An operator of tank production lines needs a floor-standing six-axis industrial robot arm with a clamp gripper and the lines that feed it. The arm lifts tank shells off stacks and sets them into the next station, in three shifts, indoors, in dust and oil mist. The operator runs the robots and pays for their repairs. Its own fitters must therefore be able to change a motor or clean up after a collision, and then restore each axis's zero without teaching the cell again.

Shells do not always lie true: the gripper must take one that is off its mark along the gripped edge without dragging it. A shell must stay held if the air fails. The control cabinet exists and stands apart. This is a middle-priced machine; standstill matters more than the last saving in purchase. About 400 a year are wanted.

| Need | Target or limit |
|---|---|
| Load on the flange, gripper included | 150 kg |
| Reach, first axis to wrist centre | 2,900 mm |
| Shell | up to 80 kg, centre of mass within 100 mm of the grip |
| Gripped width | 125 to 170 mm |
| Shell off its mark along the edge | up to 12 mm either way |
| Working area in plan | full circle, no dead sector |
| Wrist bend; tool roll | at least ±110°; ±300° |
| Speed, three main axes; wrist axes | at least 80°/s; 140°/s |
| Repeatability at the flange | ±0.5 mm |
| Mass with gripper, without cabinet | at most 1,600 kg |
| Tool interface | ISO 9409-1-160-6-M10 |
| Foot | eight M24 on a 920 mm circle |
| Supplies for the tool | air at 6 bar, 24 V, field bus |

## Design

**What full reach asks of each axis**

The worst static case is the arm stretched out level. I divide the reach into 350 mm from A1 to A2, a 1,250 mm link arm and 1,300 mm from A3 to the wrist centre. The flange stands 230 mm further out. The load then asks 150 × 9.81 × 2.78 = 4,100 N m of A2. The arm's own weight adds about 7,000 N m by estimate.

With the forearm level, A3 carries about 4,000 N m by estimate. For the wrist I take a 55 kg gripper centred 0.42 m from the wrist centre and an 80 kg shell at 0.78 m. With the swinging parts that makes about 870 N m.

**Holding the arm up**

A main motor gives 27 N m at stall. Through a ratio of 225.3 at 85% that is 5,170 N m, less than half of what A2 needs. A motor and reducer of twice the size would cost mass and speed, so I balance the arm instead.

A coil spring is simple, but the pull must rise from 28.3 to 41.6 kN over 204 mm. That is 65 N/mm and a total deflection of about 640 mm, while the pivots come within 497 mm of each other. Gas fits. A cylinder of 70 mm bore with a 36 mm rod works on two 1-litre accumulators. At 147 bar it pulls 14.7 × 2,831 = 41.6 kN, on a lever of 174 mm: 7,200 N m. Stretched out level, that leaves 3,900 N m to A2's drive. Its worst pose asks about 4,300 N m by estimate, of 5,100 rated.

**Six drives**

Every axis has a bought brushless servo with brake and resolver, and a bought two-stage cycloidal reducer whose own angular-contact bearings carry the joint, helped on A5 by a ball bearing in the fork's far cheek. An ordinary planetary unit would need separate main bearings and has more play.

| Axis | Needs | Rated / peak |
|---|---|---|
| A1 | acceleration only | 4,600 / 12,000 N m |
| A2 | 4,300 N m after balance | 5,100 / 13,400 |
| A3 | 4,000 | 4,700 / 10,000 |
| A4 | 870 | 1,000 / 2,000 |
| A5 | 870 | 980 / 2,000 |
| A6 | 80, from a 100 mm offset | 620 / 1,000 |

A1 turns roughly 3,250 kg m² at full reach. Its peak torque brings that to 95°/s in about 0.45 s.

**Wrist motors behind the elbow**

Three 12 kg motors at the wrist would add 900 N m to A2. I put them on a plate at the arm's rear end and run three concentric shafts of 20, 35 and 50 mm forward. A4 and A5 are driven by toothed belts, A6 directly through a sliding spline. Bevel gears and two more belts in the fork's far cheek lead to A5 and A6. The price is more gears, and coupling between the wrist axes that the controller must cancel.

**A full circle, with cables through the middle**

A motor on the A1 axis would be simplest, but the cables need that place. The motor therefore stands 150 mm to one side. It drives a hollow gear, and the lines rise through a tube of 95 mm bore. They twist by up to 185° either way, so they are torsion cables, made for 360° a metre.

A fixed end stop would leave a dead sector. A pin on the column instead pushes a pawl from one buffer to the other, which allows ±185°. The pin takes 12,000 / 0.311 = 39 kN at peak torque.

**Links that are stiff and light**

Column, link arm, arm, extension and fork are A356 aluminium, sand cast over cores and machined. Welded steel boxes would be heavier, and at 400 a year die-casting tools of this size don't pay. The link arm is a closed box, 306 × 144 mm at mid length. Even A2's peak torque and the balancer together, 20,600 N m, bend it with less than 20 MPa, so stiffness sets its size. Hardened washers spread the load of the main axes' screws on the alloy.

The base doesn't swing, so it is ductile iron. The small swing body is ductile iron too. Pinions and bevel gears are case-hardened 16MnCr5. Most covers, boxes and brackets are laser-cut sheet, which needs no moulds or dies. The balancer's hood is rotationally moulded, and the hose housing vacuum formed.

**Taking a shell that lies off its mark**

A rigid gripper would drag the shell. This one hangs on two ball rails and floats 15 mm either way along the edge. Two air cylinders bring it back to the middle with 1,150 N; vented, they let it float. A bought actuator closes each jaw by 40 mm with 3,000 N. On dry rubber pads, at a friction of 0.6, that holds 2 × 3,000 × 0.6 = 3,600 N against a shell's 785 N. Oil can cut the friction to 0.2 and the hold to 1,200 N, too little for a hard stop. So the pads have six grooves along the gripped edge, across the way a hanging shell would slip. They are 3 mm wide and deep, one every 21 mm, and let the oil out from under the rubber. The pads must be tested on oiled shells in hard stops from full speed; if they slip, it takes a stronger actuator, which loads its guides more. Check valves on the actuator keep the pressure in.

**Lines to a tool that turns**

Shafts fill the arm's middle, so the tool's air and signals run outside in one hose. A slide with two springs draws up to 360 mm of it back into a housing on the arm. The robot's own wiring climbs inside the link arm and ends at the arm, so the wrist has none. A board in a small box beside the connector box reads all six resolvers.

**Building and repair**

The order is base, A1 reducer and column; link arm and balancer; arm and extension. The wrist is built on the bench and slides in with its two inner shafts. Dress pack, gripper and wiring follow.

Each motor is held by four screws. The brake leaves with it, so on A2 to A5 the arm or wrist could drop: these joints need locks, worked out for the weight and the balancer's pull. On A1 the pinion's bearing is also glued into the column, and must be warmed before that motor comes out. The drum's covers come off sideways with the column in place. Each axis has a gauge cartridge, whose pin feels a mark in the reducer, so its zero can be found again after a repair. Buffers are changed after a crash.

**Against the brief**

- Load 150 kg: met on rated static torques with its centre at the flange; the arm's own weight is an estimate, and reducer life is to be tested. With its centre 0.35 m beyond the flange it isn't shown: 150 × 9.81 × 0.35 = 515 N m more bring A2 to about 4,800 of 5,100 N m, and A3 to as much as 4,500 of 4,700, too close for estimated weights. The parts must be weighed, and the balancer's weaker pull with cold gas worked out.
- Reach: met, 2,901 mm.
- Shell: met on grip force when dry; 135 kg with the estimated gripper. The wrist's torque has at most about a tenth to spare, so the finished gripper's mass and centre must be checked. The actuator's guides take 3,000 × 0.217 = 650 N m from each jaw, which is to be tested.
- Gripped width: met, 112 to 192 mm.
- Off its mark: met, 15 mm.
- Full circle: ±185° with the present buffers; longer ones must still leave ±180°.
- Wrist bend: the drive gives ±125°; whether the tool's hose follows to ±110° is to be tested.
- Tool roll: the drive gives ±350°; the hoses at those ends are to be tested.
- Speed: met; 90°/s on the slowest main axis, 162°/s on the slowest wrist axis.
- Repeatability: to be tested.
- Mass: met by estimate, 1,430 kg.
- Flange and foot: met; six M10 on a 160 mm circle with a 100 mm centring bore, and eight M24 on a 920 mm circle.
- Supplies: met; 24 V and field bus end at a module on the arm, which switches the gripper's air and reads its sensors.
- Shell held without air: met on force when dry; grip in oil and leakage over time are to be tested.
- Restoring zero: provided on all six axes; its accuracy is to be tested.
- Changing a motor: missed on A2 to A5 until their locks are worked out.
- Cleaning up after a collision: missed for a crash at full speed into the main stops, which may break.
- Three shifts, dust and oil mist: not shown. Motor heat over the real cycle and the life of belts and hoses must be worked out. The connector box has gaskets; the belt cover and motor plate still need them.
- Middle price: not costed; suppliers' prices for 400 a year must be asked for.

Some weak spots stay open. The dress hose bows more than half a metre out beside the arm, because A4's range needs its length; the operator must say whether the cell has that room. Tool lines bend tightly near the ends of A4 and A6, and the conduit over A2 flexes hard; their bend radii must be compared with the makers' limits, and the lines rerouted where they fall short. When the arm is folded, the jaws can meet the column, so the cell's program must avoid that pose and the controller must block it. Column and link arm each have one thick place where a shrinkage void may form, so first castings should be cut open, and the place chilled or cored out if there is one.

I don't accept the main stops as they are: they bear the drives' peak torque, not a crash at full speed. A broken stop lets the loaded arm run on, so stops and buffers must be worked out and tested for that crash, about 4,500 J on A1; longer buffers may cost range, and A1 has only 5° to spare each way.

The model that follows doesn't have these locks and stops yet. I hold back its release until both are in and proven, the grooved pads have held oiled shells, and the points left open above are settled.

design.py (build123d, millimetres) builds the pieces and their assembly, and ends with product, the parts list, where each made piece names the folder of its shop programs. Part 1 of 6:

FILE: design.py
"""Six-axis industrial robot, 150 kg at 2,900 mm, with clamp gripper and dress pack."""
import math
from bisect import bisect
from collections import defaultdict
from contextlib import contextmanager
from functools import cache
from itertools import accumulate
from typing import NamedTuple

from build123d import *


X, Y, Z, O = Vector(1, 0, 0), Vector(0, 1, 0), Vector(0, 0, 1), Vector(0, 0, 0)
V, CUT = Vector, Mode.SUBTRACT
PITCH = {3: 0.5, 4: 0.7, 5: 0.8, 6: 1, 8: 1.25, 10: 1.5, 12: 1.75, 16: 2, 20: 2.5, 24: 3}


class Holes(NamedTuple):
    """Like holes. Their mouths lie at spots and look along out."""
    name: str
    spots: list
    out: Vector
    d: float
    depth: float
    kind: str = "through"  # or "blind", "reamed", "tapped", "tapped through"
    sink: tuple = (0, 0)  # counterbore above the mouth: diameter, height
    fine: float = 0  # pitch, if not coarse

    @property
    def pitch(self):
        return self.fine or PITCH[self.d]


class Seat(NamedTuple):
    """A round bore or spot face. Its floor lies at `at`; inner is the diameter that is open already."""
    name: str
    at: Vector
    out: Vector
    d: float
    high: float
    inner: float = 0
    lead: float = 0  # lead-in chamfer


class Flat(NamedTuple):
    """A milled face or pocket. The middle of its floor lies at `at`."""
    name: str
    at: Vector
    out: Vector
    along: Vector
    length: float
    width: float
    high: float
    r: float = 0


class Flap(NamedTuple):
    """A flange bent from a sheet. Their middle planes meet at `at`; the sheet runs there along out, the flange goes on along way."""
    at: Vector
    out: Vector
    way: Vector
    width: float
    length: float


def polar(r, angle):
    return r * math.cos(math.radians(angle)), r * math.sin(math.radians(angle))


def across(axis, at=O):
    """The plane square to an axis."""
    return Plane(V(at), x_dir=Y if abs(axis.X) > 0.9 else X - axis * axis.X, z_dir=axis)


def ring(at, axis, r, count, start=0):
    """Points on a bolt circle; count may be a list of angles."""
    angles = [start + 360 * k / count for k in range(count)] if isinstance(count, int) else count
    return [across(axis, at).from_local_coords(polar(r, a)) for a in angles]


def corners(at, u, v):
    return [V(at) + u * i + v * j for i, j in ((-1, -1), (1, -1), (1, 1), (-1, 1))]


def oil_holes(name, spots, out, depth):
    """A plug's thread, and the way from it into the gear room"""
    return [Holes(name + " plug", spots, out, 10, 16, "tapped"), Holes(name + " way", spots, out, 8, depth, "blind")]


def post_seats(name, spots, out, depth):
    """The spigot seats of buffer posts, and last the threads under them"""
    floors = [p - out * POST_SPIGOT[1] for p in spots]
    return [*(Seat(name + " seat", p, out, *POST_SPIGOT, 0, 1) for p in floors), Holes(name, floors, out, 16, depth, "tapped through")]


def gauge_holes(at, out, wall):
    """Spot face, thread and way of a main axis's gauge cartridge"""
    return [Seat("gauge face", at, out, 22, 2 * STOCK), Holes("gauge", [at], out, 12, 10, "tapped"), Holes("gauge way", [at], out, 10.25, wall)]


class Reducer(NamedTuple):
    """A two-stage cycloidal reducer. z runs from the carrier's mounting face into the unit."""
    pins: int
    pin_circle: float  # radius
    pin_d: float
    throw: float
    levels: tuple  # gear recess, carrier flange, one disc, whole unit
    carrier: float  # radii from here on
    race: float
    body: float
    nose: tuple  # radius, where the case begins
    flange: tuple  # radius, from, to
    case_bolts: tuple  # radius, count, thread, z under the head
    carrier_bolts: tuple  # radius, count, thread, depth
    gears: tuple  # module, sun teeth, crank teeth, cranks
    journal: float
    bore: float
    kg: float

    @property
    def crank_circle(self):
        return self.gears[0] * (self.gears[1] + self.gears[2]) / 2

    @property
    def o_rings(self):
        """Radius and z of the grooves in the carrier's face and round the case's spigot."""
        return (self.carrier_bolts[0] - self.carrier_bolts[2] / 2 - 3, 1), (self.body - 1, self.flange[2] + 3.8)

    @property
    def ratio(self):
        return self.pins * self.gears[2] / self.gears[1]


class Motor(NamedTuple):
    """A brushless servo with brake and resolver. z runs from the flange's face to the rear cap."""
    square: float
    spigot: float
    bolts: tuple  # radius, thread
    levels: tuple  # flange, stator case, brake case, cap
    cap: float
    stator: tuple  # diameter, bore
    shaft: tuple  # diameter, keyed socket, its depth
    kg: float


PLATE_T = 25
A2_OUT, A2_UP, LINK, A4_DROP, FOREARM, FLANGE_OUT = 350, 750, 1250, 55, 1300, 230
BASE_TURN, LEAN, ELBOW, WRIST_BEND = -13, 48, -44.5, 85
A2, A3_ON_LINK, A3_ON_ARM = V(-A2_OUT, 0, A2_UP), Z * LINK, Z * A4_DROP
STOCK, PLAY, TIGHT, SNUG = 3, 0.06, 0.04, 0.01  # machining stock; clearance of a spigot; interference of a housing (P7), and of a shaft (k5)
SLIDE = 0.02  # play of a bearing's outer ring in its seat (H7)
SEAT_6004 = 42 + SLIDE
CORD, GROOVE = 2.5, (3.3, 2)  # the reducers' O-rings: squeezed 20%, groove filled 74%
SPIGOT_CORD, SPIGOT_GROOVE = 3, (4, 2.4)  # the O-rings on side disc and trunnion, and their grooves: wide, deep

# ---- Reducers and motors
RV1 = Reducer(44, 202, 14, 3, (20, 45, 28, 140), 205, 228, 243, (243, 9), (280, 92, 120), (262, 24, 16, 92), (190, 24, 16, 26), (2, 70, 50, 3), 40, 74, 165)
RV2 = Reducer(52, 172, 10, 2.2, (20, 42, 24, 125), 175, 193, 203, (203, 8), (232, 70, 100), (217, 24, 12, 70), (151, 24, 12, 24), (1.5, 18, 78, 3), 36, 24, 112)
RV3 = Reducer(52, 128, 8, 1.6, (18, 38, 20, 110), 130, 146, 155, (155, 8), (182, 48, 70), (168, 20, 10, 48), (115, 18, 12, 22), (1.25, 18, 72, 3), 28, 20, 56)
RV4 = Reducer(60, 82, 4, 0.9, (10, 34, 18, 100), 84, 93, 97, (103, 15), (117, 53, 78), (107, 20, 8, 53), (94, 18, 8, 13), (1, 48, 48, 3), 18, 27, 21)
RV5 = Reducer(40, 84, 6, 1.3, (12, 23, 10, 62), 86, 95, 100, (100, 3), (120, 5, 28), (110, 16, 8, 13), (77, 20, 8, 16), (1, 18, 54, 2), 18, 12, 14)
RV6 = Reducer(40, 68, 5, 1.1, (12, 24, 11, 66), 70, 78, 83, (96, 6), (100, 32, 59), (91, 18, 8, 32), (62, 12, 8, 16), (1, 17, 43, 2), 16, 12, 11)
MAIN = Motor(192, 180, (107.5, 12), (16, 150, 205, 245), 156, (160, 100), (45, 28, 40), 27)
SMALL = Motor(155, 130, (82.5, 10), (14, 105, 152, 180), 128, (126, 78), (35, 20, 35), 12)
A1_FACE, A2_FACE, A3_FACE, A4_FACE, A5_FACE, A6_FACE = 320, -15, 190, 352, -105, 212  # the carriers' faces
A4_SPIGOT, A5_DOWELS = (160, 5), (9, 189)  # the fork is centred on the A4 carrier, and pinned to the A5 carrier

# ---- Zero marks. The probe pushes a cartridge's sprung pin down on a notch in the reducer's case, or on the crest of a dowel in its carrier
A1_ZERO, A1_GAUGE_ANGLE, A2_GAUGE_ANGLE, EXTENSION_TURN = 103, 115, 22, 216
ZERO_NOTCHES = {RV1: (235.5, A1_ZERO + BASE_TURN - A1_GAUGE_ANGLE), RV2: (198, A2_GAUGE_ANGLE), RV3: (150.5, -90), RV5: (117, 90)}  # radius, angle
ZERO_DOWELS, ZERO_DOWEL = {RV4: (74, EXTENSION_TURN), RV6: (50, 270)}, (8, 20, 8)  # diameter, length, depth

# ---- End stops: polyurethane sleeves on spigoted posts, met just past the controller's limits. They bear the drives' peak torque,
# 39, 49 and 45 kN on A1, A2 and A3, and are changed after a crash
BUFFER, POST_SPIGOT, POST_COLLAR, STOP_D = (39, 70, 30), (40, 10), 4, 44
# A1 turns more than once round, so its pin throws a pawl over from one buffer to the other
PAWL, PAWL_HUB_R, PAWL_HEAD_R, PAWL_SWING, PAWL_Z = (122, 28, 30), 34, 30, 43, 155  # long, wide, thick
STOP_PAD_Z, STOP_FOOT, STOP_FOOT_X, STOP_CHEEK_X, STOP_CHEEK_T = 100, (66, 410, 16), -327, -330, 25
PAWL_FRAME = Plane((STOP_CHEEK_X, 0, PAWL_Z), x_dir=Y, z_dir=X)
PAWL_BORE = Seat("pivot seat", -Z, Z, POST_SPIGOT[0] + 0.1, PAWL[2] + 1, 0, 0.5)
PAWL_BUFFERS = [V(way * (PAWL_HEAD_R + BUFFER[1] / 2), PAWL[0]).rotate(Axis.Z, -way * PAWL_SWING) for way in (1, -1)]
A1_BUFFERS, PAWL_SEAT = (post_seats(name, spots, Z, STOP_CHEEK_T - POST_SPIGOT[1]) for name, spots in (("buffer", PAWL_BUFFERS), ("pivot", [O])))
A1_STOP_R = -STOP_CHEEK_X - POST_COLLAR - PAWL[2] / 2

CABLE_CLAMPS, CLAMP_SINK = {43: (66, 86, 66), 30: (40, 59, 42)}, (11, 10)  # DIN 3015-1, by bore: screw pitch, long, high; their counterbores


def clamp_screws(seat, bore):
    return [seat.from_local_coords((way * CABLE_CLAMPS[bore][0] / 2, 0)) for way in (-1, 1)]


# ---- Base frame (z from its underside, the connector box toward -y)
FOOT_R, FOOT_FLAT, FOOT_H, FOOT_BOLT_R, DECK, DECK_R, DECK_T = 503, 442, 37, 460, 95, 432, 16
BASE_SEAT = A1_FACE - RV1.flange[2]
BASE_OUTSIDE = [(0, -STOCK), (FOOT_R + 1, -STOCK), (FOOT_R, 38), (DECK_R, DECK), (296, DECK), (288, 103), (284, BASE_SEAT + STOCK),
                (239, BASE_SEAT + STOCK), (238, 174), (0, 174)]  # pedestal
BASE_HOLLOW = [(0, -STOCK), (432, -STOCK), (428, 45), (400, DECK - DECK_T), (272, DECK - DECK_T), (266, 85), (260, 150), (254, 156), (0, 156)]
BASE_RIBS, BASE_RIB_T, TUNNEL_W = (15, 75, 135, 195, 255, 315), 16, 190
QUARTERS = [(-90, 1), (-90, -1), (90, 1), (90, -1)]


def round_foot(angles, z):
    return ring(Z * z, Z, FOOT_BOLT_R, [a + way * b for a, way in QUARTERS for b in angles])


FOOT_HOLES = Holes("foot bolts", round_foot((41, 56), FOOT_H), Z, 26, FOOT_H)
BASE_RING = Holes("A1 case screws", ring(Z * BASE_SEAT, Z, *RV1.case_bolts[:2]), Z, 16, 26, "tapped")
SEAM_ANGLES, STAY_SCREWS = (-115, -65, 90), (345, 370)  # the rear seam and the stays
DRUM_FEET = Holes("drum stays", [p for r in STAY_SCREWS for p in ring(Z * DECK, Z, r, SEAM_ANGLES)], Z, 6, DECK_T, "tapped through")
EARTH_TAP = Holes("earth", ring(Z * FOOT_H, Z, 488, [-44.5]), Z, 8, 16, "tapped")
A1_DRAIN = oil_holes("A1 drain", ring(Z * 172, Z, 285.5, [7.5]), X.rotate(Axis.Z, 7.5), 58)
BOX_SEAT = 470  # the flat for the connector box
BOX_TAPS = Holes("connector box", [V(x, -BOX_SEAT, 38) for x in (-132, -108, 108, 132)], -Y, 8, 16, "tapped")
PAN, PAN_T = [(150, 465), (290, 170)], 3  # a quarter of the sheet on which the harness's loop for A1 lies
PAN_TAPS = Holes("cable pan", corners(O, X * 130, Y * 440), -Z, 6, 14, "tapped")
STOP_FOOT_TAPS = Holes("A1 stop", corners(V(STOP_FOOT_X, 0, STOP_PAD_Z), X * 15, Y * 186), Z, 16, STOP_PAD_Z - DECK + DECK_T, "tapped through")
STOP_FOOT_HOLES = Holes("screws", [V(p.X - STOP_FOOT_X, p.Y, STOP_FOOT[2]) for p in STOP_FOOT_TAPS.spots], Z, 17.5, STOP_FOOT[2])
BASE_CUTS = [Seat("underside", O, -Z, 2 * FOOT_R + 20, STOCK, 780),
             Seat("reducer face", Z * BASE_SEAT, Z, 590, STOCK, 470),
             Seat("reducer pilot", Z * 178, Z, 2 * RV1.body, BASE_SEAT - 178, 474, 1),
             Seat("seal seat", Z * 162, Z, 130, 12, 0, 1), Seat("tube hole", Z * 155, Z, 112, 7),
             *[Flat("bolt pocket", V(*polar(480, a + way * b), FOOT_H), Z, V(*polar(1, a + way * b)), 92, 150, DECK - FOOT_H, 20) for a, way in QUARTERS for b in (46, 59)],
             Flat("stop pad", V(STOP_FOOT_X - 6, 0, STOP_PAD_Z), Z, Y, STOP_FOOT[1] + 30, STOP_FOOT[0] + 16, STOCK + 1, 11), STOP_FOOT_TAPS,
             FOOT_HOLES, Holes("locating holes", round_foot((48.5, 65), FOOT_H), Z, 20, FOOT_H), BASE_RING, DRUM_FEET, BOX_TAPS, PAN_TAPS, EARTH_TAP, *A1_DRAIN]

# ---- Rotating column (z from the base's underside)
DISC_R, DISC_Z, DISC_T, HUB_R, HUB_TOP, TUB_FLOOR, BARREL_R, COLUMN_FAR, WALL = 450, 314, 14, 366, 406, 386, 239, 37, 22
COLUMN_SECTIONS = [(COLUMN_FAR, 3, 4), (0, 0, 0), (-75, 3, 6), (-150, 11, 26), (-225, 27, 64), (-300, 52, 118)]  # y, barrel drawn in, foot drawn in
COLUMN_RIM = [(-77, 792), (46, 725), (171, 688), (296, 677), (402, 676)]
COLUMN_PLAN = [(-620, -188), (-450, -226), (-300, -260), (-150, -283), (0, -290), (150, -287), (300, -274), (470, -250)]
FAR_WALL = [(-250, 930), (-180, 984), (-136, 976), (-120, 943), (9, 858), (147, 787), (305, 728)]
OVAL = [(-534, 753), (-497, 861), (-378, 921), (-257, 888), (-167, 776), (-122, 652), (-163, 601), (-300, 572), (-438, 594), (-510, 664)]
TUB = [(-215, TUB_FLOOR), (420, TUB_FLOOR), (378, 680), (378, 1010), (-170, 1010), (-330, 750), (-330, 560)]
TUB_FRONT = [(COLUMN_FAR - WALL - 1, -345, -505), (-130, -330, -495), (-290, -238, -455)]  # y, x at the floor, x under the barrel
BARREL_ROOM = [(0, -44), (208, -44), (214, -50), (208, -150), (184, -196), (160, -212), (0, -212)]
REAR_LEAN, NOTCH = 8, V(318, -222, 490)
REAR = Plane(V(421, -110, 490), x_dir=Y, z_dir=X.rotate(Axis.Y, -REAR_LEAN))
FORK_PADS, PAD_FACE, PAD_HOLES = (-60, 90), -299, (463, 640)
COLUMN_BOSSES = [(V(-315, -100, 997), 92, 48), (V(-205, -175, 950), 50, 68), (V(364, -228, 692), 54, 48)]  # top, diameter, height
A1_MOTOR, A2_MOTOR, MOTOR_PAD = V(0, -150, 476), A2 - Y * 54, 176
PIVOT, PIVOT_FACE, CRANK, CRANK_DIP, BALANCE_Y = V(320, 0, 650), 94, 180, 8.5, 205
GLAND_AT, GLAND_WAY = V(394, NOTCH.Y, 410), 56
CONDUIT_R, CONDUIT_Z, CLAMP_SCREW_R, CLAMP_ANGLES = 423, 374, 382, (-84, 171)
COLUMN_RING = Holes("A1 carrier screws", ring(Z * 379, Z, RV1.carrier_bolts[0], [*range(30, 151, 15), 255, 285, 315, 330, 345]), Z, 17.5, 379 - A1_FACE, sink=(30, 93))
SHOULDER_RING = Holes("A2 carrier screws", ring(A2 - Y * 40, Y, *RV2.carrier_bolts[:2]), -Y, 13.5, 40 + A2_FACE, sink=(25, 5))
A1_MOTOR_TAPS = Holes("A1 motor", ring(A1_MOTOR, Z, MAIN.bolts[0], 4, 45), Z, 12, 22, "tapped")
A2_MOTOR_TAPS = Holes("A2 motor", ring(A2_MOTOR, Y, MAIN.bolts[0], 4, 45), -Y, 12, 22, "tapped")
REAR_SCREWS = [(-96, 146), (116, 146), (116, -138)]
REAR_TAPS = Holes("rear cover", [REAR.from_local_coords(p) for p in REAR_SCREWS], REAR.z_dir, 6, 12, "tapped")
SOCKET_BOLT_R = 52
NOTCH_TAPS = Holes("rear cover's cheek", [V(x, NOTCH.Y, z) for x, z in ((388, 470), (408, 470), (338, 360))], -Y, 6, 12, "tapped")
CLAMP_HOLES = Holes("conduit clamps", [V(CLAMP_SCREW_R, k, DISC_Z).rotate(Axis.Z, a) for a in CLAMP_ANGLES for k in (-7, 7)], -Z, 6.6, DISC_T)
TUB_CLAMP = across(-Y, (0, COLUMN_FAR - WALL, 590))
TUB_CLAMP_TAPS = Holes("cable clamp", clamp_screws(TUB_CLAMP.offset(-WALL), 43), Y, 6, WALL, "tapped through")
A2_STOP_R, A3_STOP_R = 275, 220
A1_STOP, A1_STOP_SEAT = V(0, A1_STOP_R, DISC_Z), (64, 68)
A2_BUFFER_AT, = ring(A2 + Y * (COLUMN_FAR + POST_SPIGOT[1]), Y, A2_STOP_R, [-6])
A2_BUFFER = post_seats("A2 buffer", [A2_BUFFER_AT], Y, WALL)
A1_GAUGE, A2_GAUGE = ring(Z * (HUB_TOP - 2), Z, ZERO_NOTCHES[RV1][0], [A1_GAUGE_ANGLE])[0], ring(A2 - Y * 42, Y, ZERO_NOTCHES[RV2][0], [A2_GAUGE_ANGLE])[0]
A1_BEARING, A1_BOSS = -110, -120  # from the A1 motor's face: the shoulder under its pinion's bearing, and the end of that boss
CENTRE_GEAR_FACE, CENTRE_GEAR_PLAY = Seat("centre gear face", Z * (TUB_FLOOR - WALL + 2), -Z, 138, STOCK, 88), 0.2  # the A1 centre gear's hub runs under it
TYPE_PLATE, TYPE_PLATE_AT = (102, 66, 1), V(-58, -284.5, 712)
TYPE_TAPS = Holes("type plate", corners(TYPE_PLATE_AT, X * 46, Z * 28), -Y, 3, 7, "tapped")
BLANK_TAPS = [Holes("lifting threads", [at for at, *_ in COLUMN_BOSSES[1:]], Z, 16, 20, "tapped"), Holes("switch bracket", [V(-134, COLUMN_FAR - WALL, 928)], -Y, 16, WALL, "tapped through")]
A1_FILL, A2_OIL = oil_holes("A1 fill", [V(125, -75, TUB_FLOOR)], Z, 26), oil_holes("A2 oil", ring(A2_MOTOR, Y, 118, 2, 90), -Y, 42)
# The counterbalance's pins are flanged: eight M12 keep a flange shut up to 6,000 N m, and 49 kN ask 5,400 at the pivot and 2,100 at the crank
PIVOT_SEAT, CRANK_SEAT, PIN_FLANGE, PIN_BOLTS = (60, 76), (60, 40), (120, 20), (46, 8)
PIVOT_TAPS = Holes("pivot pin", ring(PIVOT + Y * PIVOT_FACE, Y, *PIN_BOLTS), Y, 12, 25, "tapped")
COLUMN_CUTS = [Seat("A1 carrier pilot", Z * A1_FACE, -Z, 2 * RV1.carrier, A1_FACE - DISC_Z, 344, 1), CENTRE_GEAR_FACE,
               Seat("cable tube seat", Z * (TUB_FLOOR - 5), -Z, 105 - TIGHT, TUB_FLOOR - 5 - CENTRE_GEAR_FACE.at.Z, 88, 1), Seat("cable hole", Z * (TUB_FLOOR + 3), -Z, 95, 8, 88),
               Flat("A1 motor face", A1_MOTOR, Z, X, MOTOR_PAD + 2, MOTOR_PAD + 2, STOCK, 10), Seat("A1 motor pilot", A1_MOTOR - Z * 5, Z, MAIN.spigot, 5),
               Seat("A1 bearing seat", A1_MOTOR + Z * A1_BEARING, Z, 75 + SLIDE, -A1_BEARING - 5, 66, 0.5),
               Seat("A1 stop seat", A1_STOP + Z * A1_STOP_SEAT[1], -Z, *A1_STOP_SEAT, 56, 1), Seat("A2 buffer face", A2_BUFFER_AT, Y, 84, STOCK),
               *gauge_holes(A1_GAUGE, Z, A1_GAUGE.Z - A1_FACE), Flat("type plate", TYPE_PLATE_AT, -Y, X, TYPE_PLATE[0] + 4, TYPE_PLATE[1] + 4, 6, 5.5),
               Seat("A2 carrier pilot", A2 + Y * A2_FACE, Y, 2 * RV2.carrier, 5, 256, 1),
               Seat("A2 motor face", A2_MOTOR, -Y, 270, STOCK), Seat("A2 motor pilot", A2_MOTOR + Y * 5, -Y, MAIN.spigot, 5, 0, 1),
               Seat("A2 pinion hole", A2_MOTOR + Y * 4, Y, 50, 35, 44), *gauge_holes(A2_GAUGE, -Y, 33), PIVOT_TAPS, TYPE_TAPS, *BLANK_TAPS,
               Seat("pivot face", PIVOT + Y * PIVOT_FACE, Y, 150, STOCK), Seat("pivot bore", PIVOT + Y * (PIVOT_FACE - PIVOT_SEAT[1]), Y, *PIVOT_SEAT, 42, 1),
               COLUMN_RING, SHOULDER_RING, A1_MOTOR_TAPS, A2_MOTOR_TAPS, REAR_TAPS, NOTCH_TAPS, CLAMP_HOLES, *A2_BUFFER, TUB_CLAMP_TAPS, *A1_FILL, *A2_OIL,
               Holes("fork pocket threads", [V(x, PAD_FACE, PAD_HOLES[0]) for x in FORK_PADS], -Y, 20, 18, "tapped"),
               Holes("bracket threads", [V(335, -280, z) for z in (512, 553)], -Y, 8, 12, "tapped")]

# ---- Link arm (origin on A2, z toward A3). Rows: along, y from, y to, rear edge, front edge, fullness
LINK_ROWS = [(-224, 108, 180, -5, 45, 2.4), (-190, 104, 245, -42, 122, 2.8), (-110, 100, 300, -84, 196, 3.5), (0, 98, 330, -116, 226, 4), (130, 104, 342, -122, 230, 4),
             (250, 152, 345, -124, 222, 4.5), (380, 187, 345, -124, 208, 5), (600, 196, 340, -124, 182, 6), (850, 197, 332, -126, 158, 6),
             (1050, 197, 318, -136, 150, 6), (1250, 197, 296, -154, 154, 6), (1330, 198, 284, -132, 132, 5), (1385, 200, 268, -78, 78, 4), (1404, 206, 250, -24, 24, 3)]
LINK_ROOM = [(-192, 140, 190, -10, 60, 2.4), (-165, 136, 240, -40, 122, 2.8), (-100, 135, 282, -68, 178, 3.5), (0, 134, 308, -94, 204, 4), (130, 138, 319, -99, 207, 4),
             (250, 177, 322, -101, 199, 4.5), (380, 217, 315, -88, 171, 5), (600, 224, 310, -86, 144, 5), (850, 224, 304, -88, 120, 5), (1050, 224, 292, -100, 114, 5),
             (1180, 224, 280, -116, 120, 5)]
LINK_FACE, LINK_HEAD_FACE, LINK_HEAD_R, LINK_WEB, CRANK_FACE = A2_FACE + RV2.flange[2], A3_FACE - 5, 150, 222, 162
LINK_CAPS, LINK_CAP_D = [V(-38, 197, 425), V(-8, 201, 823)], 50
LINK_PORTS, PORT_D = [V(-30, 346, 30), V(0, 334, 930)], 76  # where the harness enters and leaves
CRANK_AT, A3_STOP = X.rotate(Axis.Y, CRANK_DIP) * CRANK, V(0, 201, LINK - A3_STOP_R)
A2_STOPS, STOP_SEAT, STOP_BOLT_R = ring(Y * LINK_FACE, Y, A2_STOP_R, (-74.4, 96.4)), (50, 50), 42  # the stops meet their buffers half a degree past the range
STOP_TAPS = Holes("elbow stop", ring(A3_STOP, Y, STOP_BOLT_R, 4, 45), -Y, 12, 25, "tapped through")
CRANK_TAPS = Holes("crank pin", ring(CRANK_AT + Y * CRANK_FACE, Y, *PIN_BOLTS), Y, 12, 25, "tapped")
A3_GAUGE = V(0, 310, LINK - ZERO_NOTCHES[RV3][0])
A3_OIL = oil_holes("A3 oil", ring(A3_ON_LINK + Y * LINK_WEB, Y, 88, 2, 90), Y, 35)
LINK_RING = Holes("A2 case screws", ring(Y * LINK_FACE, Y, *RV2.case_bolts[:2]), -Y, 12, 28, "tapped")
ELBOW_RING = Holes("A3 carrier screws", ring(A3_ON_LINK + Y * LINK_WEB, Y, *RV3.carrier_bolts[:2]), Y, 13.5, LINK_WEB - A3_FACE)
PORT_TAPS = Holes("conduit sockets", [p for at in LINK_PORTS for p in ring(at, Y, SOCKET_BOLT_R, 3, 60)], Y, 6, 12, "tapped")
LINK_CUTS = [Seat("A2 face", Y * LINK_FACE, -Y, 530, STOCK, 390), Seat("A2 pilot", Y * (LINK_FACE + 27), -Y, 2 * RV2.body, 27, 394, 1),
             Seat("A3 face", A3_ON_LINK + Y * LINK_HEAD_FACE, -Y, 320, STOCK), Seat("A3 pilot", A3_ON_LINK + Y * A3_FACE, -Y, 2 * RV3.carrier, 5, 0, 1),
             Seat("A3 screw face", A3_ON_LINK + Y * LINK_WEB, Y, 254, STOCK),
             Seat("crank face", CRANK_AT + Y * CRANK_FACE, Y, 128, STOCK), Seat("crank bore", CRANK_AT + Y * (CRANK_FACE - CRANK_SEAT[1]), Y, *CRANK_SEAT, 0, 1),
             *[Seat("stop face", at, -Y, 112, 8) for at in (*A2_STOPS, A3_STOP)], *[Seat("stop seat", at + Y * STOP_SEAT[1], -Y, *STOP_SEAT, 0, 1) for at in A2_STOPS], STOP_TAPS, *A3_OIL,
             Seat("elbow stop seat", A3_STOP + Y * POST_SPIGOT[1], -Y, *POST_SPIGOT, 0, 1), *gauge_holes(A3_GAUGE, Y, A3_GAUGE.Y - LINK_HEAD_FACE), CRANK_TAPS,
             *[Seat("cap face", at, -Y, LINK_CAP_D + 12, 12) for at in LINK_CAPS], *[Seat("cap hole", at + Y * 30, -Y, LINK_CAP_D, 30) for at in LINK_CAPS],
             *[Seat("port face", at, Y, 140, STOCK, 70) for at in LINK_PORTS], LINK_RING, ELBOW_RING, PORT_TAPS]

# ---- Arm (origin on A4 under A3, the wrist toward -x). Rows: x, lower edge, upper edge, far side, near side, fullness
ARM_FRONT, ARM_REAR, ARM_R, ARM_PLATE_T = -550, 200, 120, 20
ARM_ROWS = [(ARM_FRONT - STOCK, -120, 120, -120, 120, 2), (-400, -123, 128, -122, 122, 2), (-250, -126, 144, -120, 126, 2.1), (-120, -124, 168, -112, 133, 2.4),
            (0, -118, 184, -104, 137, 2.7), (90, -110, 178, -94, 128, 2.7), (165, -84, 140, -66, 70, 2.5)]
FIN_ROWS = [(-400, -100, 60, -36, 36, 4), (-280, -130, 110, -66, 66, 5), (-143, -161, 172, -80, 80, 6), (40, -208, 240, -85, 85, 8), (190, -248, 254, -86, 86, 9)]
ARM_ROOM = [(ARM_FRONT - 40, -88, 88, -88, 88, 2), (-520, -88, 88, -88, 88, 2), (-460, -104, 106, -103, 103, 2), (-300, -108, 122, -101, 106, 2.1), (-190, -108, 140, -96, 112, 2.3),
            (-80, -104, 156, -90, 122, 2.8), (30, -98, 166, -84, 124, 3), (90, -90, 158, -76, 118, 3)]
FIN_ROOM = [(-270, -100, 80, -40, 40, 4), (-143, -141, 140, -58, 62, 5), (0, -178, 206, -60, 66, 7), (93, -202, 226, -60, 67, 7)]
BELT_ROOM, BULKHEAD, REAR_FLANGE = (136, 440), 115, (196, 516, 26)  # width, height, corner
A3_MOTOR, A3_SEAT, A3_PAD = A3_ON_ARM - Y * 150, A3_FACE - RV3.flange[2], [(-70, 290, 250, 90), (-125, 236, 218, 45), (-153, 212, 206, 30)]
ARM_CAP, ARM_CAP_D = V(-395, -113, 0), 90
POST_AT, POST_PAD = V(-215, 0, 172), (120, 110)
ARM_RING = Holes("A3 case screws", ring(A3_ON_ARM + Y * A3_SEAT, Y, *RV3.case_bolts[:2]), Y, 10, 26, "tapped")
ARM_STUDS = Holes("extension studs", ring(X * ARM_FRONT, X, 107, 20), -X, 10, 18, "tapped")
A3_MOTOR_TAPS = Holes("A3 motor", ring(A3_MOTOR, Y, MAIN.bolts[0], 4, 45), -Y, 12, 22, "tapped")
PLATE_TAPS = Holes("motor plate", [V(ARM_REAR, y, z) for y in (-87, 87) for z in (-225, -135, -45, 45, 135, 225)], X, 8, 14, "tapped")
POST_TAPS = Holes("dress post", corners(POST_AT, X * 45, Y * 42), Z, 8, 15, "tapped")
A3_EARS = ring(A3_ON_ARM + Y * A3_SEAT, Y, A3_STOP_R, (170.4, -134.4))
A3_BUFFERS = post_seats("A3 buffer", A3_EARS, Y, 25)
A3_SEAL, A3_NEEDLES, REAR_BEARING = 66, (30, 37, 20), (BULKHEAD - 18, BULKHEAD - 2)
REAR_RETAINER_TAPS = Holes("bearing retainer", ring(X * REAR_BEARING[1], X, 49, 4, 45), X, 5, 10, "tapped")
ARM_CUTS = [Seat("front face", X * ARM_FRONT, -X, 260, STOCK, 170), Seat("extension pilot", X * (ARM_FRONT + 10), -X, 184, 10, 172, 1),
            Flat("rear face", X * ARM_REAR, X, Z, 540, 220, STOCK), Seat("retainer face", X * REAR_BEARING[1], X, 114, 2, 64),
            Seat("bearing seat", X * REAR_BEARING[0], X, 80 + SLIDE, 16, 64, 1), REAR_RETAINER_TAPS,
            Seat("A3 face", A3_ON_ARM + Y * A3_SEAT, Y, 520, STOCK, 296), Seat("A3 pilot", A3_ON_ARM + Y * 78, Y, 2 * RV3.body, A3_SEAT - 78, 298, 1),
            Seat("seal seat", A3_ON_ARM + Y * A3_SEAL, Y, 47, 10, 0, 1), Seat("needle seat", A3_ON_ARM + Y * (A3_SEAL - A3_NEEDLES[2]), Y, *A3_NEEDLES[1:]),
            Seat("pinion hole", A3_ON_ARM + Y * 39, Y, 33, 7),
            Flat("motor face", A3_MOTOR, -Y, X, 240, 240, STOCK), Seat("motor pilot", A3_MOTOR + Y * 5, -Y, MAIN.spigot, 5, 0, 1),
            Seat("motor shaft hole", A3_MOTOR + Y * 36, -Y, 50, 31),
            Seat("cap face", ARM_CAP, -Y, ARM_CAP_D + 18, 12), Seat("cap hole", ARM_CAP + Y * 24, -Y, ARM_CAP_D, 24),
            Flat("post pad", POST_AT, Z, X, POST_PAD[0] + 8, POST_PAD[1] + 8, 60, 10), ARM_RING, ARM_STUDS, A3_MOTOR_TAPS, PLATE_TAPS, POST_TAPS, *A3_BUFFERS]

# ---- Gauge plates, on which the wrist axes are set to zero
GAUGE, GAUGE_SCREWS, CARTRIDGE_X, PIN_LIFT = (62, 30, 6), (-23, 23), -5, 1
CARTRIDGE_TAP = Holes("cartridge", [V(CARTRIDGE_X, 0, GAUGE[2])], Z, 12, GAUGE[2], "tapped through")
GAUGE_O_RING, GAUGE_RECESS = (10, 2), (13, 2.7)  # bore, cord; diameter, depth


def gauge_bore(seat, wall):
    """It centres the cartridge's stem, and with it the plate"""
    return Holes("gauge", [seat.from_local_coords((CARTRIDGE_X, 0))], seat.z_dir, 10, wall, "reamed")


def gauge_recess(seat):
    """Where the stem enters an oil room, the plate shuts an O-ring in round it"""
    return Seat("O-ring recess", seat.from_local_coords((CARTRIDGE_X, 0, -GAUGE_RECESS[1])), seat.z_dir, *GAUGE_RECESS)


def gauge_taps(seat):
    return Holes("gauge plate", [seat.from_local_coords((x, 0)) for x in GAUGE_SCREWS], seat.z_dir, 5, 8, "tapped")


# ---- Wrist fork (origin at the wrist centre, the elbow toward +x). Rows: x, near side, far side, lower edge, upper edge, fullness
NECK_R, CHEEK_R, CHEEK_GAP, CHEEK_FACE, CASE_FLOOR, CASE_RIM = 103, 97, 108, -155, 120, 178
FORK_ROWS = [(0, -151, 140, -97, 97, 12), (110, -152, 138, -99, 99, 8), (200, -141, 128, -101, 101, 4.4), (280, -117, 112, -102, 102, 2.5),
             (330, -NECK_R, NECK_R, -NECK_R, NECK_R, 2), (A4_FACE + STOCK, -NECK_R, NECK_R, -NECK_R, NECK_R, 2)]
FORK_ROOM = [(140, -132, 96, -82, 82, 6), (200, -123, 96, -84, 84, 4.2), (280, -100, 92, -85, 85, 2.5), (305, -80, 80, -78, 78, 2.1), (324, -64, 64, -64, 64, 2)]
THROAT = [(-130, -125), (218, -125), (144, -20), (138, 0), (144, 20), (218, 125), (-130, 125)]
CROSS_6, CROSS_5, CROSS_SEAT, NOSE_SEAT = 210, 290, 54, 152  # cross shafts and bearing shoulders
BELT_CASE = [(0, 92), (CROSS_5, 52)]  # x, radius
CASE_WALL, NOSE_FACE = 14, 164
A5_GAUGE = Plane((ZERO_NOTCHES[RV5][0], -138, -CARTRIDGE_X), x_dir=Z, z_dir=-Y)
A5_BUFFER = (30, 14, 8)  # diameter, height, stud; the A6 reducer's case meets one a third of a degree past the range
A5_BUFFERS = [Holes("A5 buffer", [V(166, 0, way * 115).rotate(Axis.Y, way * 55)], (Z * -way).rotate(Axis.Y, way * 55), 8, 9, "tapped") for way in (1, -1)]
CHEEK_DOWELS = Holes("A5 carrier dowels", ring(Y * CHEEK_FACE, Y, RV5.carrier_bolts[0], A5_DOWELS), -Y, 6, A5_FACE - CHEEK_FACE, "reamed")
RETAINER_TAPS = Holes("bearing retainer", [V((CROSS_5 + CROSS_6) / 2, CASE_FLOOR, z) for z in (-14, 14)], Y, 5, 10, "tapped")
IDLER_TAPS = Holes("belt idlers", [V(60, CASE_FLOOR, way * 41.3) for way in (1, -1)], Y, 6, 15, "tapped through")
RETAINER_FACE = Flat("retainer face", V((CROSS_5 + CROSS_6) / 2, CASE_FLOOR, 0), Y, X, CROSS_5 - CROSS_6 + 62, 62, STOCK, 30)  # milled with the bores, it sets the cross shafts' end play
IDLER_FACES = [Seat("idler face", at, Y, 28, STOCK) for at in IDLER_TAPS.spots]
FORK_FILL, FORK_DRAIN = (oil_holes("oil", [X * 250 + way * 102], way, 26) for way in (Z, -Z))
NECK_RING = Holes("A4 carrier screws", ring(X * (A4_FACE - 8), X, RV4.carrier_bolts[0], list(range(40, 321, 20))), -X, 9, 8)  # their pockets take a stub key
CHEEK_RING = Holes("A5 carrier screws", ring(Y * CHEEK_FACE, Y, *RV5.carrier_bolts[:2]), -Y, 9, A5_FACE - CHEEK_FACE)
COVER_SPOTS = [(-85, 0), (CROSS_5 + 45, 0)] + [(x, way * z) for x, z in ((-50, 69), (20, 83), (110, 70.5), (200, 58), (290, 45.5)) for way in (1, -1)]
COVER_TAPS = Holes("belt cover", [V(x, CASE_RIM, z) for x, z in COVER_SPOTS], Y, 5, 11, "tapped")


def nearest_side(p):
    return (Y if p.Y > 0 else -Y) if abs(p.Y) > abs(p.Z) and p.Y < 0 else (Z if p.Z > 0 else -Z)


FORK_CUTS = [Seat("neck face", X * A4_FACE, X, 230, STOCK, 116), Seat("bearing plate seat", X * (A4_FACE - 18), X, A4_SPIGOT[0], 18, 116, 1),
             Seat("nose bearing seat", X * NOSE_SEAT, X, SEAT_6004, NOSE_FACE - NOSE_SEAT), Seat("relief", X * (NOSE_SEAT - 1), X, 34, 3.5),
             Seat("cheek face", Y * CHEEK_FACE, -Y, 2 * CHEEK_R + 4, STOCK), Seat("side disc pilot", Y * (A5_FACE + STOCK + 1), -Y, 130, A5_FACE + STOCK + 1 - CHEEK_FACE, 120, 1),
             Flat("cover face", V(125, CASE_RIM, 0), Y, X, 460, 210, STOCK), Seat("trunnion bearing seat", Y * (CHEEK_GAP - 4), Y, 110 - TIGHT, CASE_FLOOR - CHEEK_GAP + 4, 0, 1),
             RETAINER_FACE, *IDLER_FACES,
             *[Seat("cross shaft seat", V(x, CROSS_SEAT, 0), Y, SEAT_6004, CASE_FLOOR - CROSS_SEAT) for x in (CROSS_6, CROSS_5)],
             *[Seat("cross shaft hole", V(x, 44, 0), Y, 36, CROSS_SEAT - 44) for x in (CROSS_6, CROSS_5)],
             Flat("gauge pocket", A5_GAUGE.origin, -Y, Z, 76, 34, 18, 9),
             *[Flat("screw pocket", p - X * 15 - nearest_side(p) * 7.5, nearest_side(p), X, 30, 21, 44, 4.1) for p in NECK_RING.spots],
             NECK_RING, CHEEK_RING, COVER_TAPS, RETAINER_TAPS, IDLER_TAPS, *FORK_FILL, *FORK_DRAIN, gauge_taps(A5_GAUGE), gauge_bore(A5_GAUGE, 30), CHEEK_DOWELS]
CARRIER_PAD = Seat("A5 carrier face", Y * A5_FACE, Y, 190, STOCK + 1, 130)

# ---- Swing body (origin at the wrist centre, z toward the flange)
HAND_SEAT, HAND_FAR, HAND_NOSE = A5_FACE + RV5.flange[2], 80, A6_FACE - RV6.flange[2]
HAND_BARREL = [(120, -52), (118, -34), (103, 10), (88, 52), (62, HAND_FAR + STOCK)]
HAND_NECK = [(0, 30), (62, 30), (74, 85), (98, 116), (100, 124), (100, HAND_NOSE + STOCK), (0, HAND_NOSE + STOCK)]
A6_GAUGE, NOSE_FLOOR, NOSE_RECESS = across(-Y, (-CARTRIDGE_X, -96, 137)), 145, 131
NOSE_RETAINER_TAPS = Holes("bearing retainer", ring(Z * NOSE_RECESS, Z, 29, 3, 90), Z, 5, 8, "tapped")
HAND_RING = Holes("A5 case screws", ring(Y * HAND_SEAT, Y, *RV5.case_bolts[:2], 180 / RV5.case_bolts[1]), -Y, 8, 17, "tapped")
NOSE_GAP = 260  # the ring of case screws has a gap where the gauge plate's thread lies
NOSE_RING = Holes("A6 case screws", ring(Z * HAND_NOSE, Z, RV6.case_bolts[0], [a for a in range(0, 360, 360 // RV6.case_bolts[1]) if a != NOSE_GAP]), Z, 8, 16, "tapped")
TRUNNION_TAPS = Holes("trunnion", ring(Y * HAND_FAR, Y, 47, 8), Y, 6, 12, "tapped")
HOSE_POST, HOSE_TENON = (11, 22, 114), (17, 5)  # bore, outside, long; its flats lie in a slot of the swing body
HOSE_TAP = Holes("hose bracket", [V(0, 92, 138)], Y, 10, 20, "tapped")
HAND_FILL, HAND_DRAIN = (oil_holes("oil", [Y * 10 + way * 105], way, 32) for way in (-Z, X))  # one oil room holds the A5 and the A6 reducer
HAND_CUTS = [Seat("A5 face", Y * HAND_SEAT, -Y, 243, 26, 186), Seat("A5 pilot", Y * -41, -Y, 2 * RV5.body, -41 - HAND_SEAT, 188, 1),
             Seat("trunnion face", Y * HAND_FAR, Y, 140, STOCK), Seat("trunnion pilot", Y * 40, Y, 78, HAND_FAR - 40, 0, 1),
             Seat("A6 face", Z * HAND_NOSE, Z, 220, STOCK), Seat("A6 pilot", Z * NOSE_FLOOR, Z, 2 * RV6.body, HAND_NOSE - NOSE_FLOOR, 0, 1),
             Seat("recess", Z * NOSE_RECESS, Z, 116, NOSE_FLOOR - NOSE_RECESS), Seat("pinion bearing seat", Z * CROSS_SEAT, Z, SEAT_6004, NOSE_RECESS - CROSS_SEAT),
             Holes("oil ways", ring(Z * NOSE_RECESS, Z, 45, 3, 30), Z, 12, 16), NOSE_RETAINER_TAPS,
             Flat("bracket seat", HOSE_TAP.spots[0] + Y * 4, Y, X, 80, 48, 6), Flat("bracket slot", HOSE_TAP.spots[0], Y, Z, 44, HOSE_TENON[0] + 0.1, 4, 5.1), HOSE_TAP,
             Flat("gauge seat", A6_GAUGE.origin, -Y, X, 90, 48, 6), gauge_recess(A6_GAUGE), HAND_RING, NOSE_RING, TRUNNION_TAPS, gauge_taps(A6_GAUGE), gauge_bore(A6_GAUGE, 40)]

# ---- Floor, drum and boxes (in the base's frame)
FLOOR_PLATE = [(510, -195), (510, -500), (215, -500), (215, -330), (350, -195)]
ANCHORS = [(475, -268), (472, -460), (300, -460)]
FLOOR_TAPS = [Holes("foot bolts", [V(p.X, p.Y, PLATE_T) for p in FOOT_HOLES.spots[:2]], Z, 24, PLATE_T, "tapped through"),
              Holes("levelling screw", [V(400, -385, PLATE_T)], Z, 16, PLATE_T, "tapped through")]
DRUM_TOP, DRUM_FOOT, DRUM_T = V(378, 0, 290), V(426, 0, 98), 2  # inside of the drum
DRUM_DOWN, DRUM_LENGTH = (DRUM_FOOT - DRUM_TOP).normalized(), (DRUM_FOOT - DRUM_TOP).length
DRUM_OUT = DRUM_DOWN.cross(Y)
FRONT_ARC, SIDE_ARC = (b - a for a, b in zip(SEAM_ANGLES, SEAM_ANGLES[1:]))
STRAP, STRAP_AT, STRAP_HOLES = (100, 14, 2), 68, (-10, 10)
SEAM_GAP, TAB_ARC, TAB_W = 0.07, 1, 19  # under a strap each segment has a tab, which lies in a notch of its neighbour
STAY_W, STAY_T = 24, 6


def on_drum(down, out=0):
    return DRUM_TOP + DRUM_DOWN * down + DRUM_OUT * out


def drum_bands(arc):
    """A segment's sheet, then what is cut away round its tabs: from and to down the slope, from and to round it, and whether it is added."""
    end = arc / 2 - SEAM_GAP
    bands = [(0, DRUM_LENGTH, -end - TAB_ARC, end + TAB_ARC, True)]
    for way, edges in ((-1, (-1, DRUM_LENGTH + 1)), (1, (DRUM_LENGTH + 1, -1))):
        tab, middle, notch = (STRAP_AT + way * down for down in (TAB_W, 0.5, -TAB_W - 1))
        for span, back in (((edges[0], tab), 0), ((middle, notch), TAB_ARC), ((notch + way, edges[1]), 0)):
            bands.append((*sorted(span), *sorted((way * (end - back), way * (end + 2 * TAB_ARC))), False))
    return bands


def tab_holes(arc):
    return [Holes("seam", [on_drum(STRAP_AT + hole, DRUM_T).rotate(Axis.Z, way * arc / 2)], DRUM_OUT.rotate(Axis.Z, way * arc / 2), 7, DRUM_T + 1) for way, hole in zip((-1, 1), STRAP_HOLES)]


SEAM = Plane(on_drum(STRAP_AT, DRUM_T), x_dir=DRUM_DOWN, z_dir=DRUM_OUT)
SEAM_TAPS = Holes("strap", [on_drum(STRAP_AT + hole, -0.18) for hole in STRAP_HOLES], DRUM_OUT, 6, STAY_T, "tapped through")
STAY_TOP = SEAM_TAPS.spots[0] - DRUM_DOWN * 20 - DRUM_OUT * STAY_T / 2
DRUM_STAY = [V(STAY_SCREWS[0] - 14, 0, DECK + STAY_T / 2), STAY_TOP + DRUM_DOWN * ((DECK + STAY_T / 2 - STAY_TOP.Z) / DRUM_DOWN.Z), STAY_TOP]
BOX_W, BOX_TOP, BOX_T, BOX_LEAN = 340, 205, 3, 13
BOX_SECTION = [(way * (BOX_W - BOX_T) / 2, z) for way in (-1, 1) for z in (BOX_TOP - BOX_T / 2, 0)[::way]]
PANEL = Plane(V(0, -570, 106), x_dir=X, z_dir=V(0, -1, 0).rotate(Axis.X, -BOX_LEAN))  # the box's sloping front
BOX_SIDE = [(-BOX_SEAT, 8), (-BOX_SEAT, 50), (-404, 102), (-370, 199)]
PANEL_SIZE, FRAME_T, FRAME_WEB = (BOX_W, 200), 5, 18
PANEL_TAPS = Holes("panel screws", corners(Z * FRAME_T, X * 160, Y * 90), Z, 5, FRAME_T, "tapped through")
BOX_FOOT, TRANSIT_AT, TRANSIT = (BOX_W - 2 * BOX_T, 88, 8), V(0, -BOX_SEAT, 45), (43, 60, 16)
BOX_FLOOR, BOX_FLOOR_Z = (BOX_FOOT[0], 113.4), 10  # floor, back and gaskets
BOX_BACK = [V(0, -BOX_SEAT - BOX_FOOT[2], 91.5), V(0, -447, 91.5), V(0, -410, 201.5)]
GASKET_T, GASKET_SET = 1.5, 1.2  # as cut, and as squeezed
BOX_EARTH = Holes("earth", [V(-110, 76, BOX_FOOT[2])], Z, 6, BOX_FOOT[2], "tapped through")
SIDE_BOX, SIDE_BOX_WALL, SIDE_BOX_R = (150, 100, 100), 3, 6  # high, deep, long
SIDE_BOXES = [Plane(PANEL.from_local_coords((way * BOX_W / 2, 12, -52)), x_dir=PANEL.y_dir * -way, z_dir=X * way) for way in (-1, 1)]
LID_SCREWS, LID_T, BOX_WINDOW = corners(O, X * 66, Y * 40), 3, (112, 66, 12)
POINTER_AT, POINTER = V(97, -463, BOX_TOP), (0, (20, 68), (16, 106))
HATCH_AT, HATCH = V(8, -466, BOX_TOP), (148, 100, 2)
HATCH_SCREWS = corners(O, X * 65, Y * 40)
BOX_NUTS = [Holes("hatch", [HATCH_AT + p for p in HATCH_SCREWS], Z, 6.4, BOX_T),
            *[Holes("lid", [s.from_local_coords(p) for p in LID_SCREWS], s.z_dir, 6.4, BOX_T) for s in SIDE_BOXES]]
ROUND_SCREWS, ROUND_CUTOUT = corners(O, X * 12, Y * 12), 22
POWER_SOCKET, SIGNAL_SOCKET = (120, 43, 76), (73, 43, 58)  # sizes 24 B and 10 B: long, wide, height of the hood
PANEL_SOCKETS, PANEL_SIGNAL, PANEL_BLANKS = [V(12, 68), V(92, 8)], V(-128, 22), [(V(24, 0), 40), (V(-48, 46), 20), (V(65, 62), 20), (V(18, -58), 20), (V(-62, -58), 20)]
PANEL_AIR, FITTING_HOLE = V(-100, -64), 17
SIDE_SOCKET = Plane(V(0, -SIDE_BOX[1] / 2, SIDE_BOX[2] / 2), x_dir=X, z_dir=-Y)
DATA_SOCKET = Plane(SIDE_SOCKET.origin + V(-42, 0, 10), x_dir=X, z_dir=-Y)
BOARD, BOARD_SCREWS, STANDOFF = (116, 76, 1.6), corners(O, X * 53, Y * 33), 12
STANDOFF_HOLES = Holes("standoffs", [p + Z * LID_T for p in BOARD_SCREWS], Z, 4.2, LID_T, "reamed")


def socket_screws(size):
    """The standard's M4 at 130 x 32 and 83 x 32."""
    return corners(O, X * (size[0] / 2 + 5), Y * 16)


def socket_window(size):
    """The standard's cut-out of 112 x 35 and 65 x 35."""
    return size[0] - 8, 35

POWER_TAPS = Holes("power socket", [SIDE_SOCKET.from_local_coords(p) for p in socket_screws(POWER_SOCKET)], -Y, 4, SIDE_BOX_WALL, "tapped through")
POWER_WINDOW = Flat("socket window", SIDE_SOCKET.origin + Y * (SIDE_BOX_WALL + 1), -Y, X, *socket_window(POWER_SOCKET), SIDE_BOX_WALL + 1, 5.5)
DATA_HOLES = [Holes("data socket", [DATA_SOCKET.origin], -Y, ROUND_CUTOUT, SIDE_BOX_WALL),
              Holes("its screws", [DATA_SOCKET.from_local_coords(p) for p in ROUND_SCREWS], -Y, 3, SIDE_BOX_WALL, "tapped through")]
SOCKET_TAPS = [Holes("round sockets", [at + p + Z * BOX_T for at in PANEL_SOCKETS for p in ROUND_SCREWS], Z, 3, BOX_T, "tapped through"),
               Holes("signal socket", [PANEL_SIGNAL + V(p.Y, p.X, BOX_T) for p in socket_screws(SIGNAL_SOCKET)], Z, 4, BOX_T, "tapped through")]


def sealed_spigot(bore, groove_at, end):
    """The steps of a spigot with an O-ring's groove"""
    wide, deep = SPIGOT_GROOVE
    return (bore - PLAY, groove_at), (bore - 2 * deep, groove_at + wide), (bore - PLAY, end)


# ---- Turned pieces, as steps: z at the start, then (diameter, z at its end). All drive parts
KEY, BIG_KEY = (6, 6, 16, 3), (8, 7, 25, 4)  # DIN 6885: wide, high, long, depth of the seat
CENTRE_WHEEL, A1_PINION_TEETH = 130, 20
STUB, SMALL_STUB = (m.shaft[1] + TIGHT for m in (MAIN, SMALL))  # keyed, and shrunk into the rotors: chilled in liquid nitrogen, they drop into the warmed sockets
# The A1 pinion stands on a bearing 36 from its mesh: 3.7 kN at peak torque bend its neck with 27 MPa
A1_PINION = (-152, (44, -126), (34, A1_BEARING), (45 + SNUG, -94), (52, -88), (34, -4), (STUB, 34))
A2_PINION = (-58, (30, -39), (23, -14), (34, -4), (STUB, 34))
A3_PINION = (-339, (25, -322), (19, -306), (A3_NEEDLES[0], -184), (33, -4), (STUB, 34))
STUB_KEY = 15
CABLE_TUBE = (105 + 2 * TIGHT, 95, 150, TUB_FLOOR - 5)  # outside, bore, from, to
INNER_D, MIDDLE_D, OUTER_D = 20 + SNUG, 35 + SNUG, 50 + SNUG
HUB_GRIP = 0.02  # the bores of pulleys and gears are finished so much under size
BEVEL_MODULE, BEVEL_TEETH, BEVEL_FRONT, BEVEL_BACK, BEVEL_KEY = 3, 24, 28, 46, 37
BEVEL_BLANK = [(31.4, BEVEL_FRONT), (37.8, 33.6), (37.8, 34.2), (31, 41)]
BEVEL_HUBS = {20: [(24, 41), (24, 45), (13.5, 45), (13.5, BEVEL_BACK)], 35: [(24, 41), (24, 45), (21.5, 45), (21.5, BEVEL_BACK)]}  # by bore; the boss bears on the inner ring alone
GEAR_SPACER, SLEEVE_SPACER = (20.2, 27, CROSS_SEAT - BEVEL_BACK), (35.2, 43, 2)  # ground to length, they set the mitre gears' mesh
A4_BELT, A5_BELT, PULLEY_W, BELT = FOREARM + 140, FOREARM + 170, 22, (20, 1.7)  # where the rear pulleys begin; a belt's width, and its back
WRIST_BELT_6, WRIST_BELT_5, GUIDE_T = 125, 152, 1.5
MOTOR_STEPS = (161.2, 164.9)  # centres for belts of 580 and 490; the A4 and A5 motors shift 0.75 each way on their screws to tension them
IDLER, IDLER_THROW, IDLER_SPACER = (0, (28, 2), (25 + SNUG, 16)), 7, (7, 16)  # turned on its screw, the eccentric presses a wrist belt in by up to 14
IDLER_HOLES = [Holes("screw", [V(IDLER_THROW, 0, IDLER[2][1])], Z, 6.6, IDLER[2][1]), Holes("pin spanner", [V(-IDLER_THROW, 0, IDLER[2][1])], Z, 4, 6, "blind")]
IDLER_LIFTS = [belt + 2 - CASE_FLOOR for belt in (WRIST_BELT_6, WRIST_BELT_5)]
INNER_SHAFT, MIDDLE_SHAFT, OUTER_SHAFT = (NOSE_SEAT, FOREARM + 209), (CROSS_5 + 26, A5_BELT + PULLEY_W), (464, A4_BELT + PULLEY_W)
INNER_KEYS, MIDDLE_KEYS, OUTER_KEYS = (CROSS_6 - BEVEL_KEY,), (CROSS_5 + BEVEL_KEY, A5_BELT + 11), (A4_BELT + 11, 488)
SPLINE_STUB = (-28, (12 + 3 * SNUG, 0), (SMALL.shaft[1], 40))  # shrunk into the inner shaft; free to slide in the A6 rotor, as the warm arm grows 0.6 more than the shaft
SPLINE_SOCKET = Holes("spline stub", [Z * INNER_SHAFT[1]], Z, 12, 30, "blind")
A6_SPLINE, SPLINE_PLAY, BACKLASH = (1, 18), 0.02, 0.12  # an involute spline (module, teeth): 3 MPa on its flanks at peak torque
SMALL_NEEDLES, LARGE_NEEDLES = (20, 26, 16), (35, 42, 16)
BELT_PITCH, CORD_LIFT, BELT_GROOVE = 5, 0.572, (3.2, 2.2)  # HTD 5M, ISO 13050: pitch, cord over the tips, a groove's width and depth
MOTOR_TEETH, PULLEY_TEETH, A4_TEETH, MOTOR_BORE = 28, 36, 72, 22
MOTOR_PULLEYS = {axis: z - FOREARM - ARM_REAR - ARM_PLATE_T for axis, z in (("A4", A4_BELT), ("A5", A5_BELT))}
PULLEY_NOSE = (20, 12)  # a cone that leads the pulley into its belt: tip, length
PULLEY_SHAFTS = {axis: (z - GUIDE_T - 16, (43, z - GUIDE_T), (MOTOR_BORE + SNUG, -4), (SMALL_STUB, 29)) for axis, z in MOTOR_PULLEYS.items()}
CIRCLIP, CIRCLIP_GROOVE = (47, 58, 2), 2.15  # DIN 471, 50; one on each side of the outer shaft's bearing
CIRCLIP_GROOVES = (FOREARM + REAR_BEARING[0] - CIRCLIP_GROOVE, FOREARM + REAR_BEARING[1])
REAR_RETAINER, NOSE_RETAINER = (73, 110, 3), (36, 70, 2)
SUN_BEARING = 454  # it carries the front of the outer shaft, and through that the two inside it; its outer ring floats in the seal plate
A4_SUN = (353.5, (50, 362), (45, SUN_BEARING), (60 + SNUG, 464), (65, 492)), (353.5, (37, OUTER_SHAFT[0]), (50 - HUB_GRIP, 492))
SUN_SCREWS = [Holes("set screw", [way * 32.5 + Z * 484], way, 6, 8, "tapped through") for way in (X, Y)]  # the first enters a seat of the shaft
SEAL_PLATE = (SUN_BEARING, (96, 466), (192 + 2 * TIGHT, 478)), (SUN_BEARING, (78 + SLIDE, 466), (85, 478))
BEARING_PLATE = (334, (A4_SPIGOT[0] - PLAY, A4_FACE - A4_SPIGOT[1]), (90, A4_FACE)), (334, (62 + SLIDE, 350), (56, A4_FACE))
CROSS_SHAFTS = [(BEVEL_FRONT - 2, (INNER_D, 66), (25, 108), (INNER_D, y + PULLEY_W)) for y in (WRIST_BELT_6, WRIST_BELT_5)]
SLEEVE = (26, (MIDDLE_D, 62), (42, 76), (MIDDLE_D, WRIST_BELT_6 + PULLEY_W)), (26, (26, 42), (24, WRIST_BELT_6 + PULLEY_W - SMALL_NEEDLES[2]), (26, WRIST_BELT_6 + PULLEY_W))
TRUNNION = (48, *sealed_spigot(78, 66, HAND_FAR), (108, 88), (78, 106), (70 + SNUG, CASE_FLOOR)), (48, (62 + SLIDE, 90), (47, CASE_FLOOR))
TRUNNION_HOLES = Holes("screws", ring(Z * 88, Z, 47, 8), Z, 6.6, 8)
A5_SHAFT = (-114, (12 + SNUG, -105), (20, -93), (15, -78), (INNER_D, 176), (12 + SNUG, 186))
A6_PINION = (BEVEL_FRONT - 2, (INNER_D, 66), (26, NOSE_RECESS - 12), (INNER_D, NOSE_RECESS + 2), (19, 184), (14, 200), (19, 211))
SIDE_DISC = (106, *sealed_spigot(130, 112, -CHEEK_FACE), (190, 167)), (106, (28, 114), (22, 116), (0, 165), (96, 167))
DISC_HOLES = Holes("screws", ring(Z * 161, Z, *RV5.carrier_bolts[:2]), Z, 9, 6, sink=(15, 6))
DISC_TAPS = Holes("puller", ring(Z * 165, Z, 42, 4, 45), Z, 5, 10, "tapped")
TOOL_FLANGE = (208, (200, FLANGE_OUT)), (208, (2 * RV6.carrier, A6_FACE), (0, 222), (100, FLANGE_OUT))  # ISO 9409-1-160-6-M10
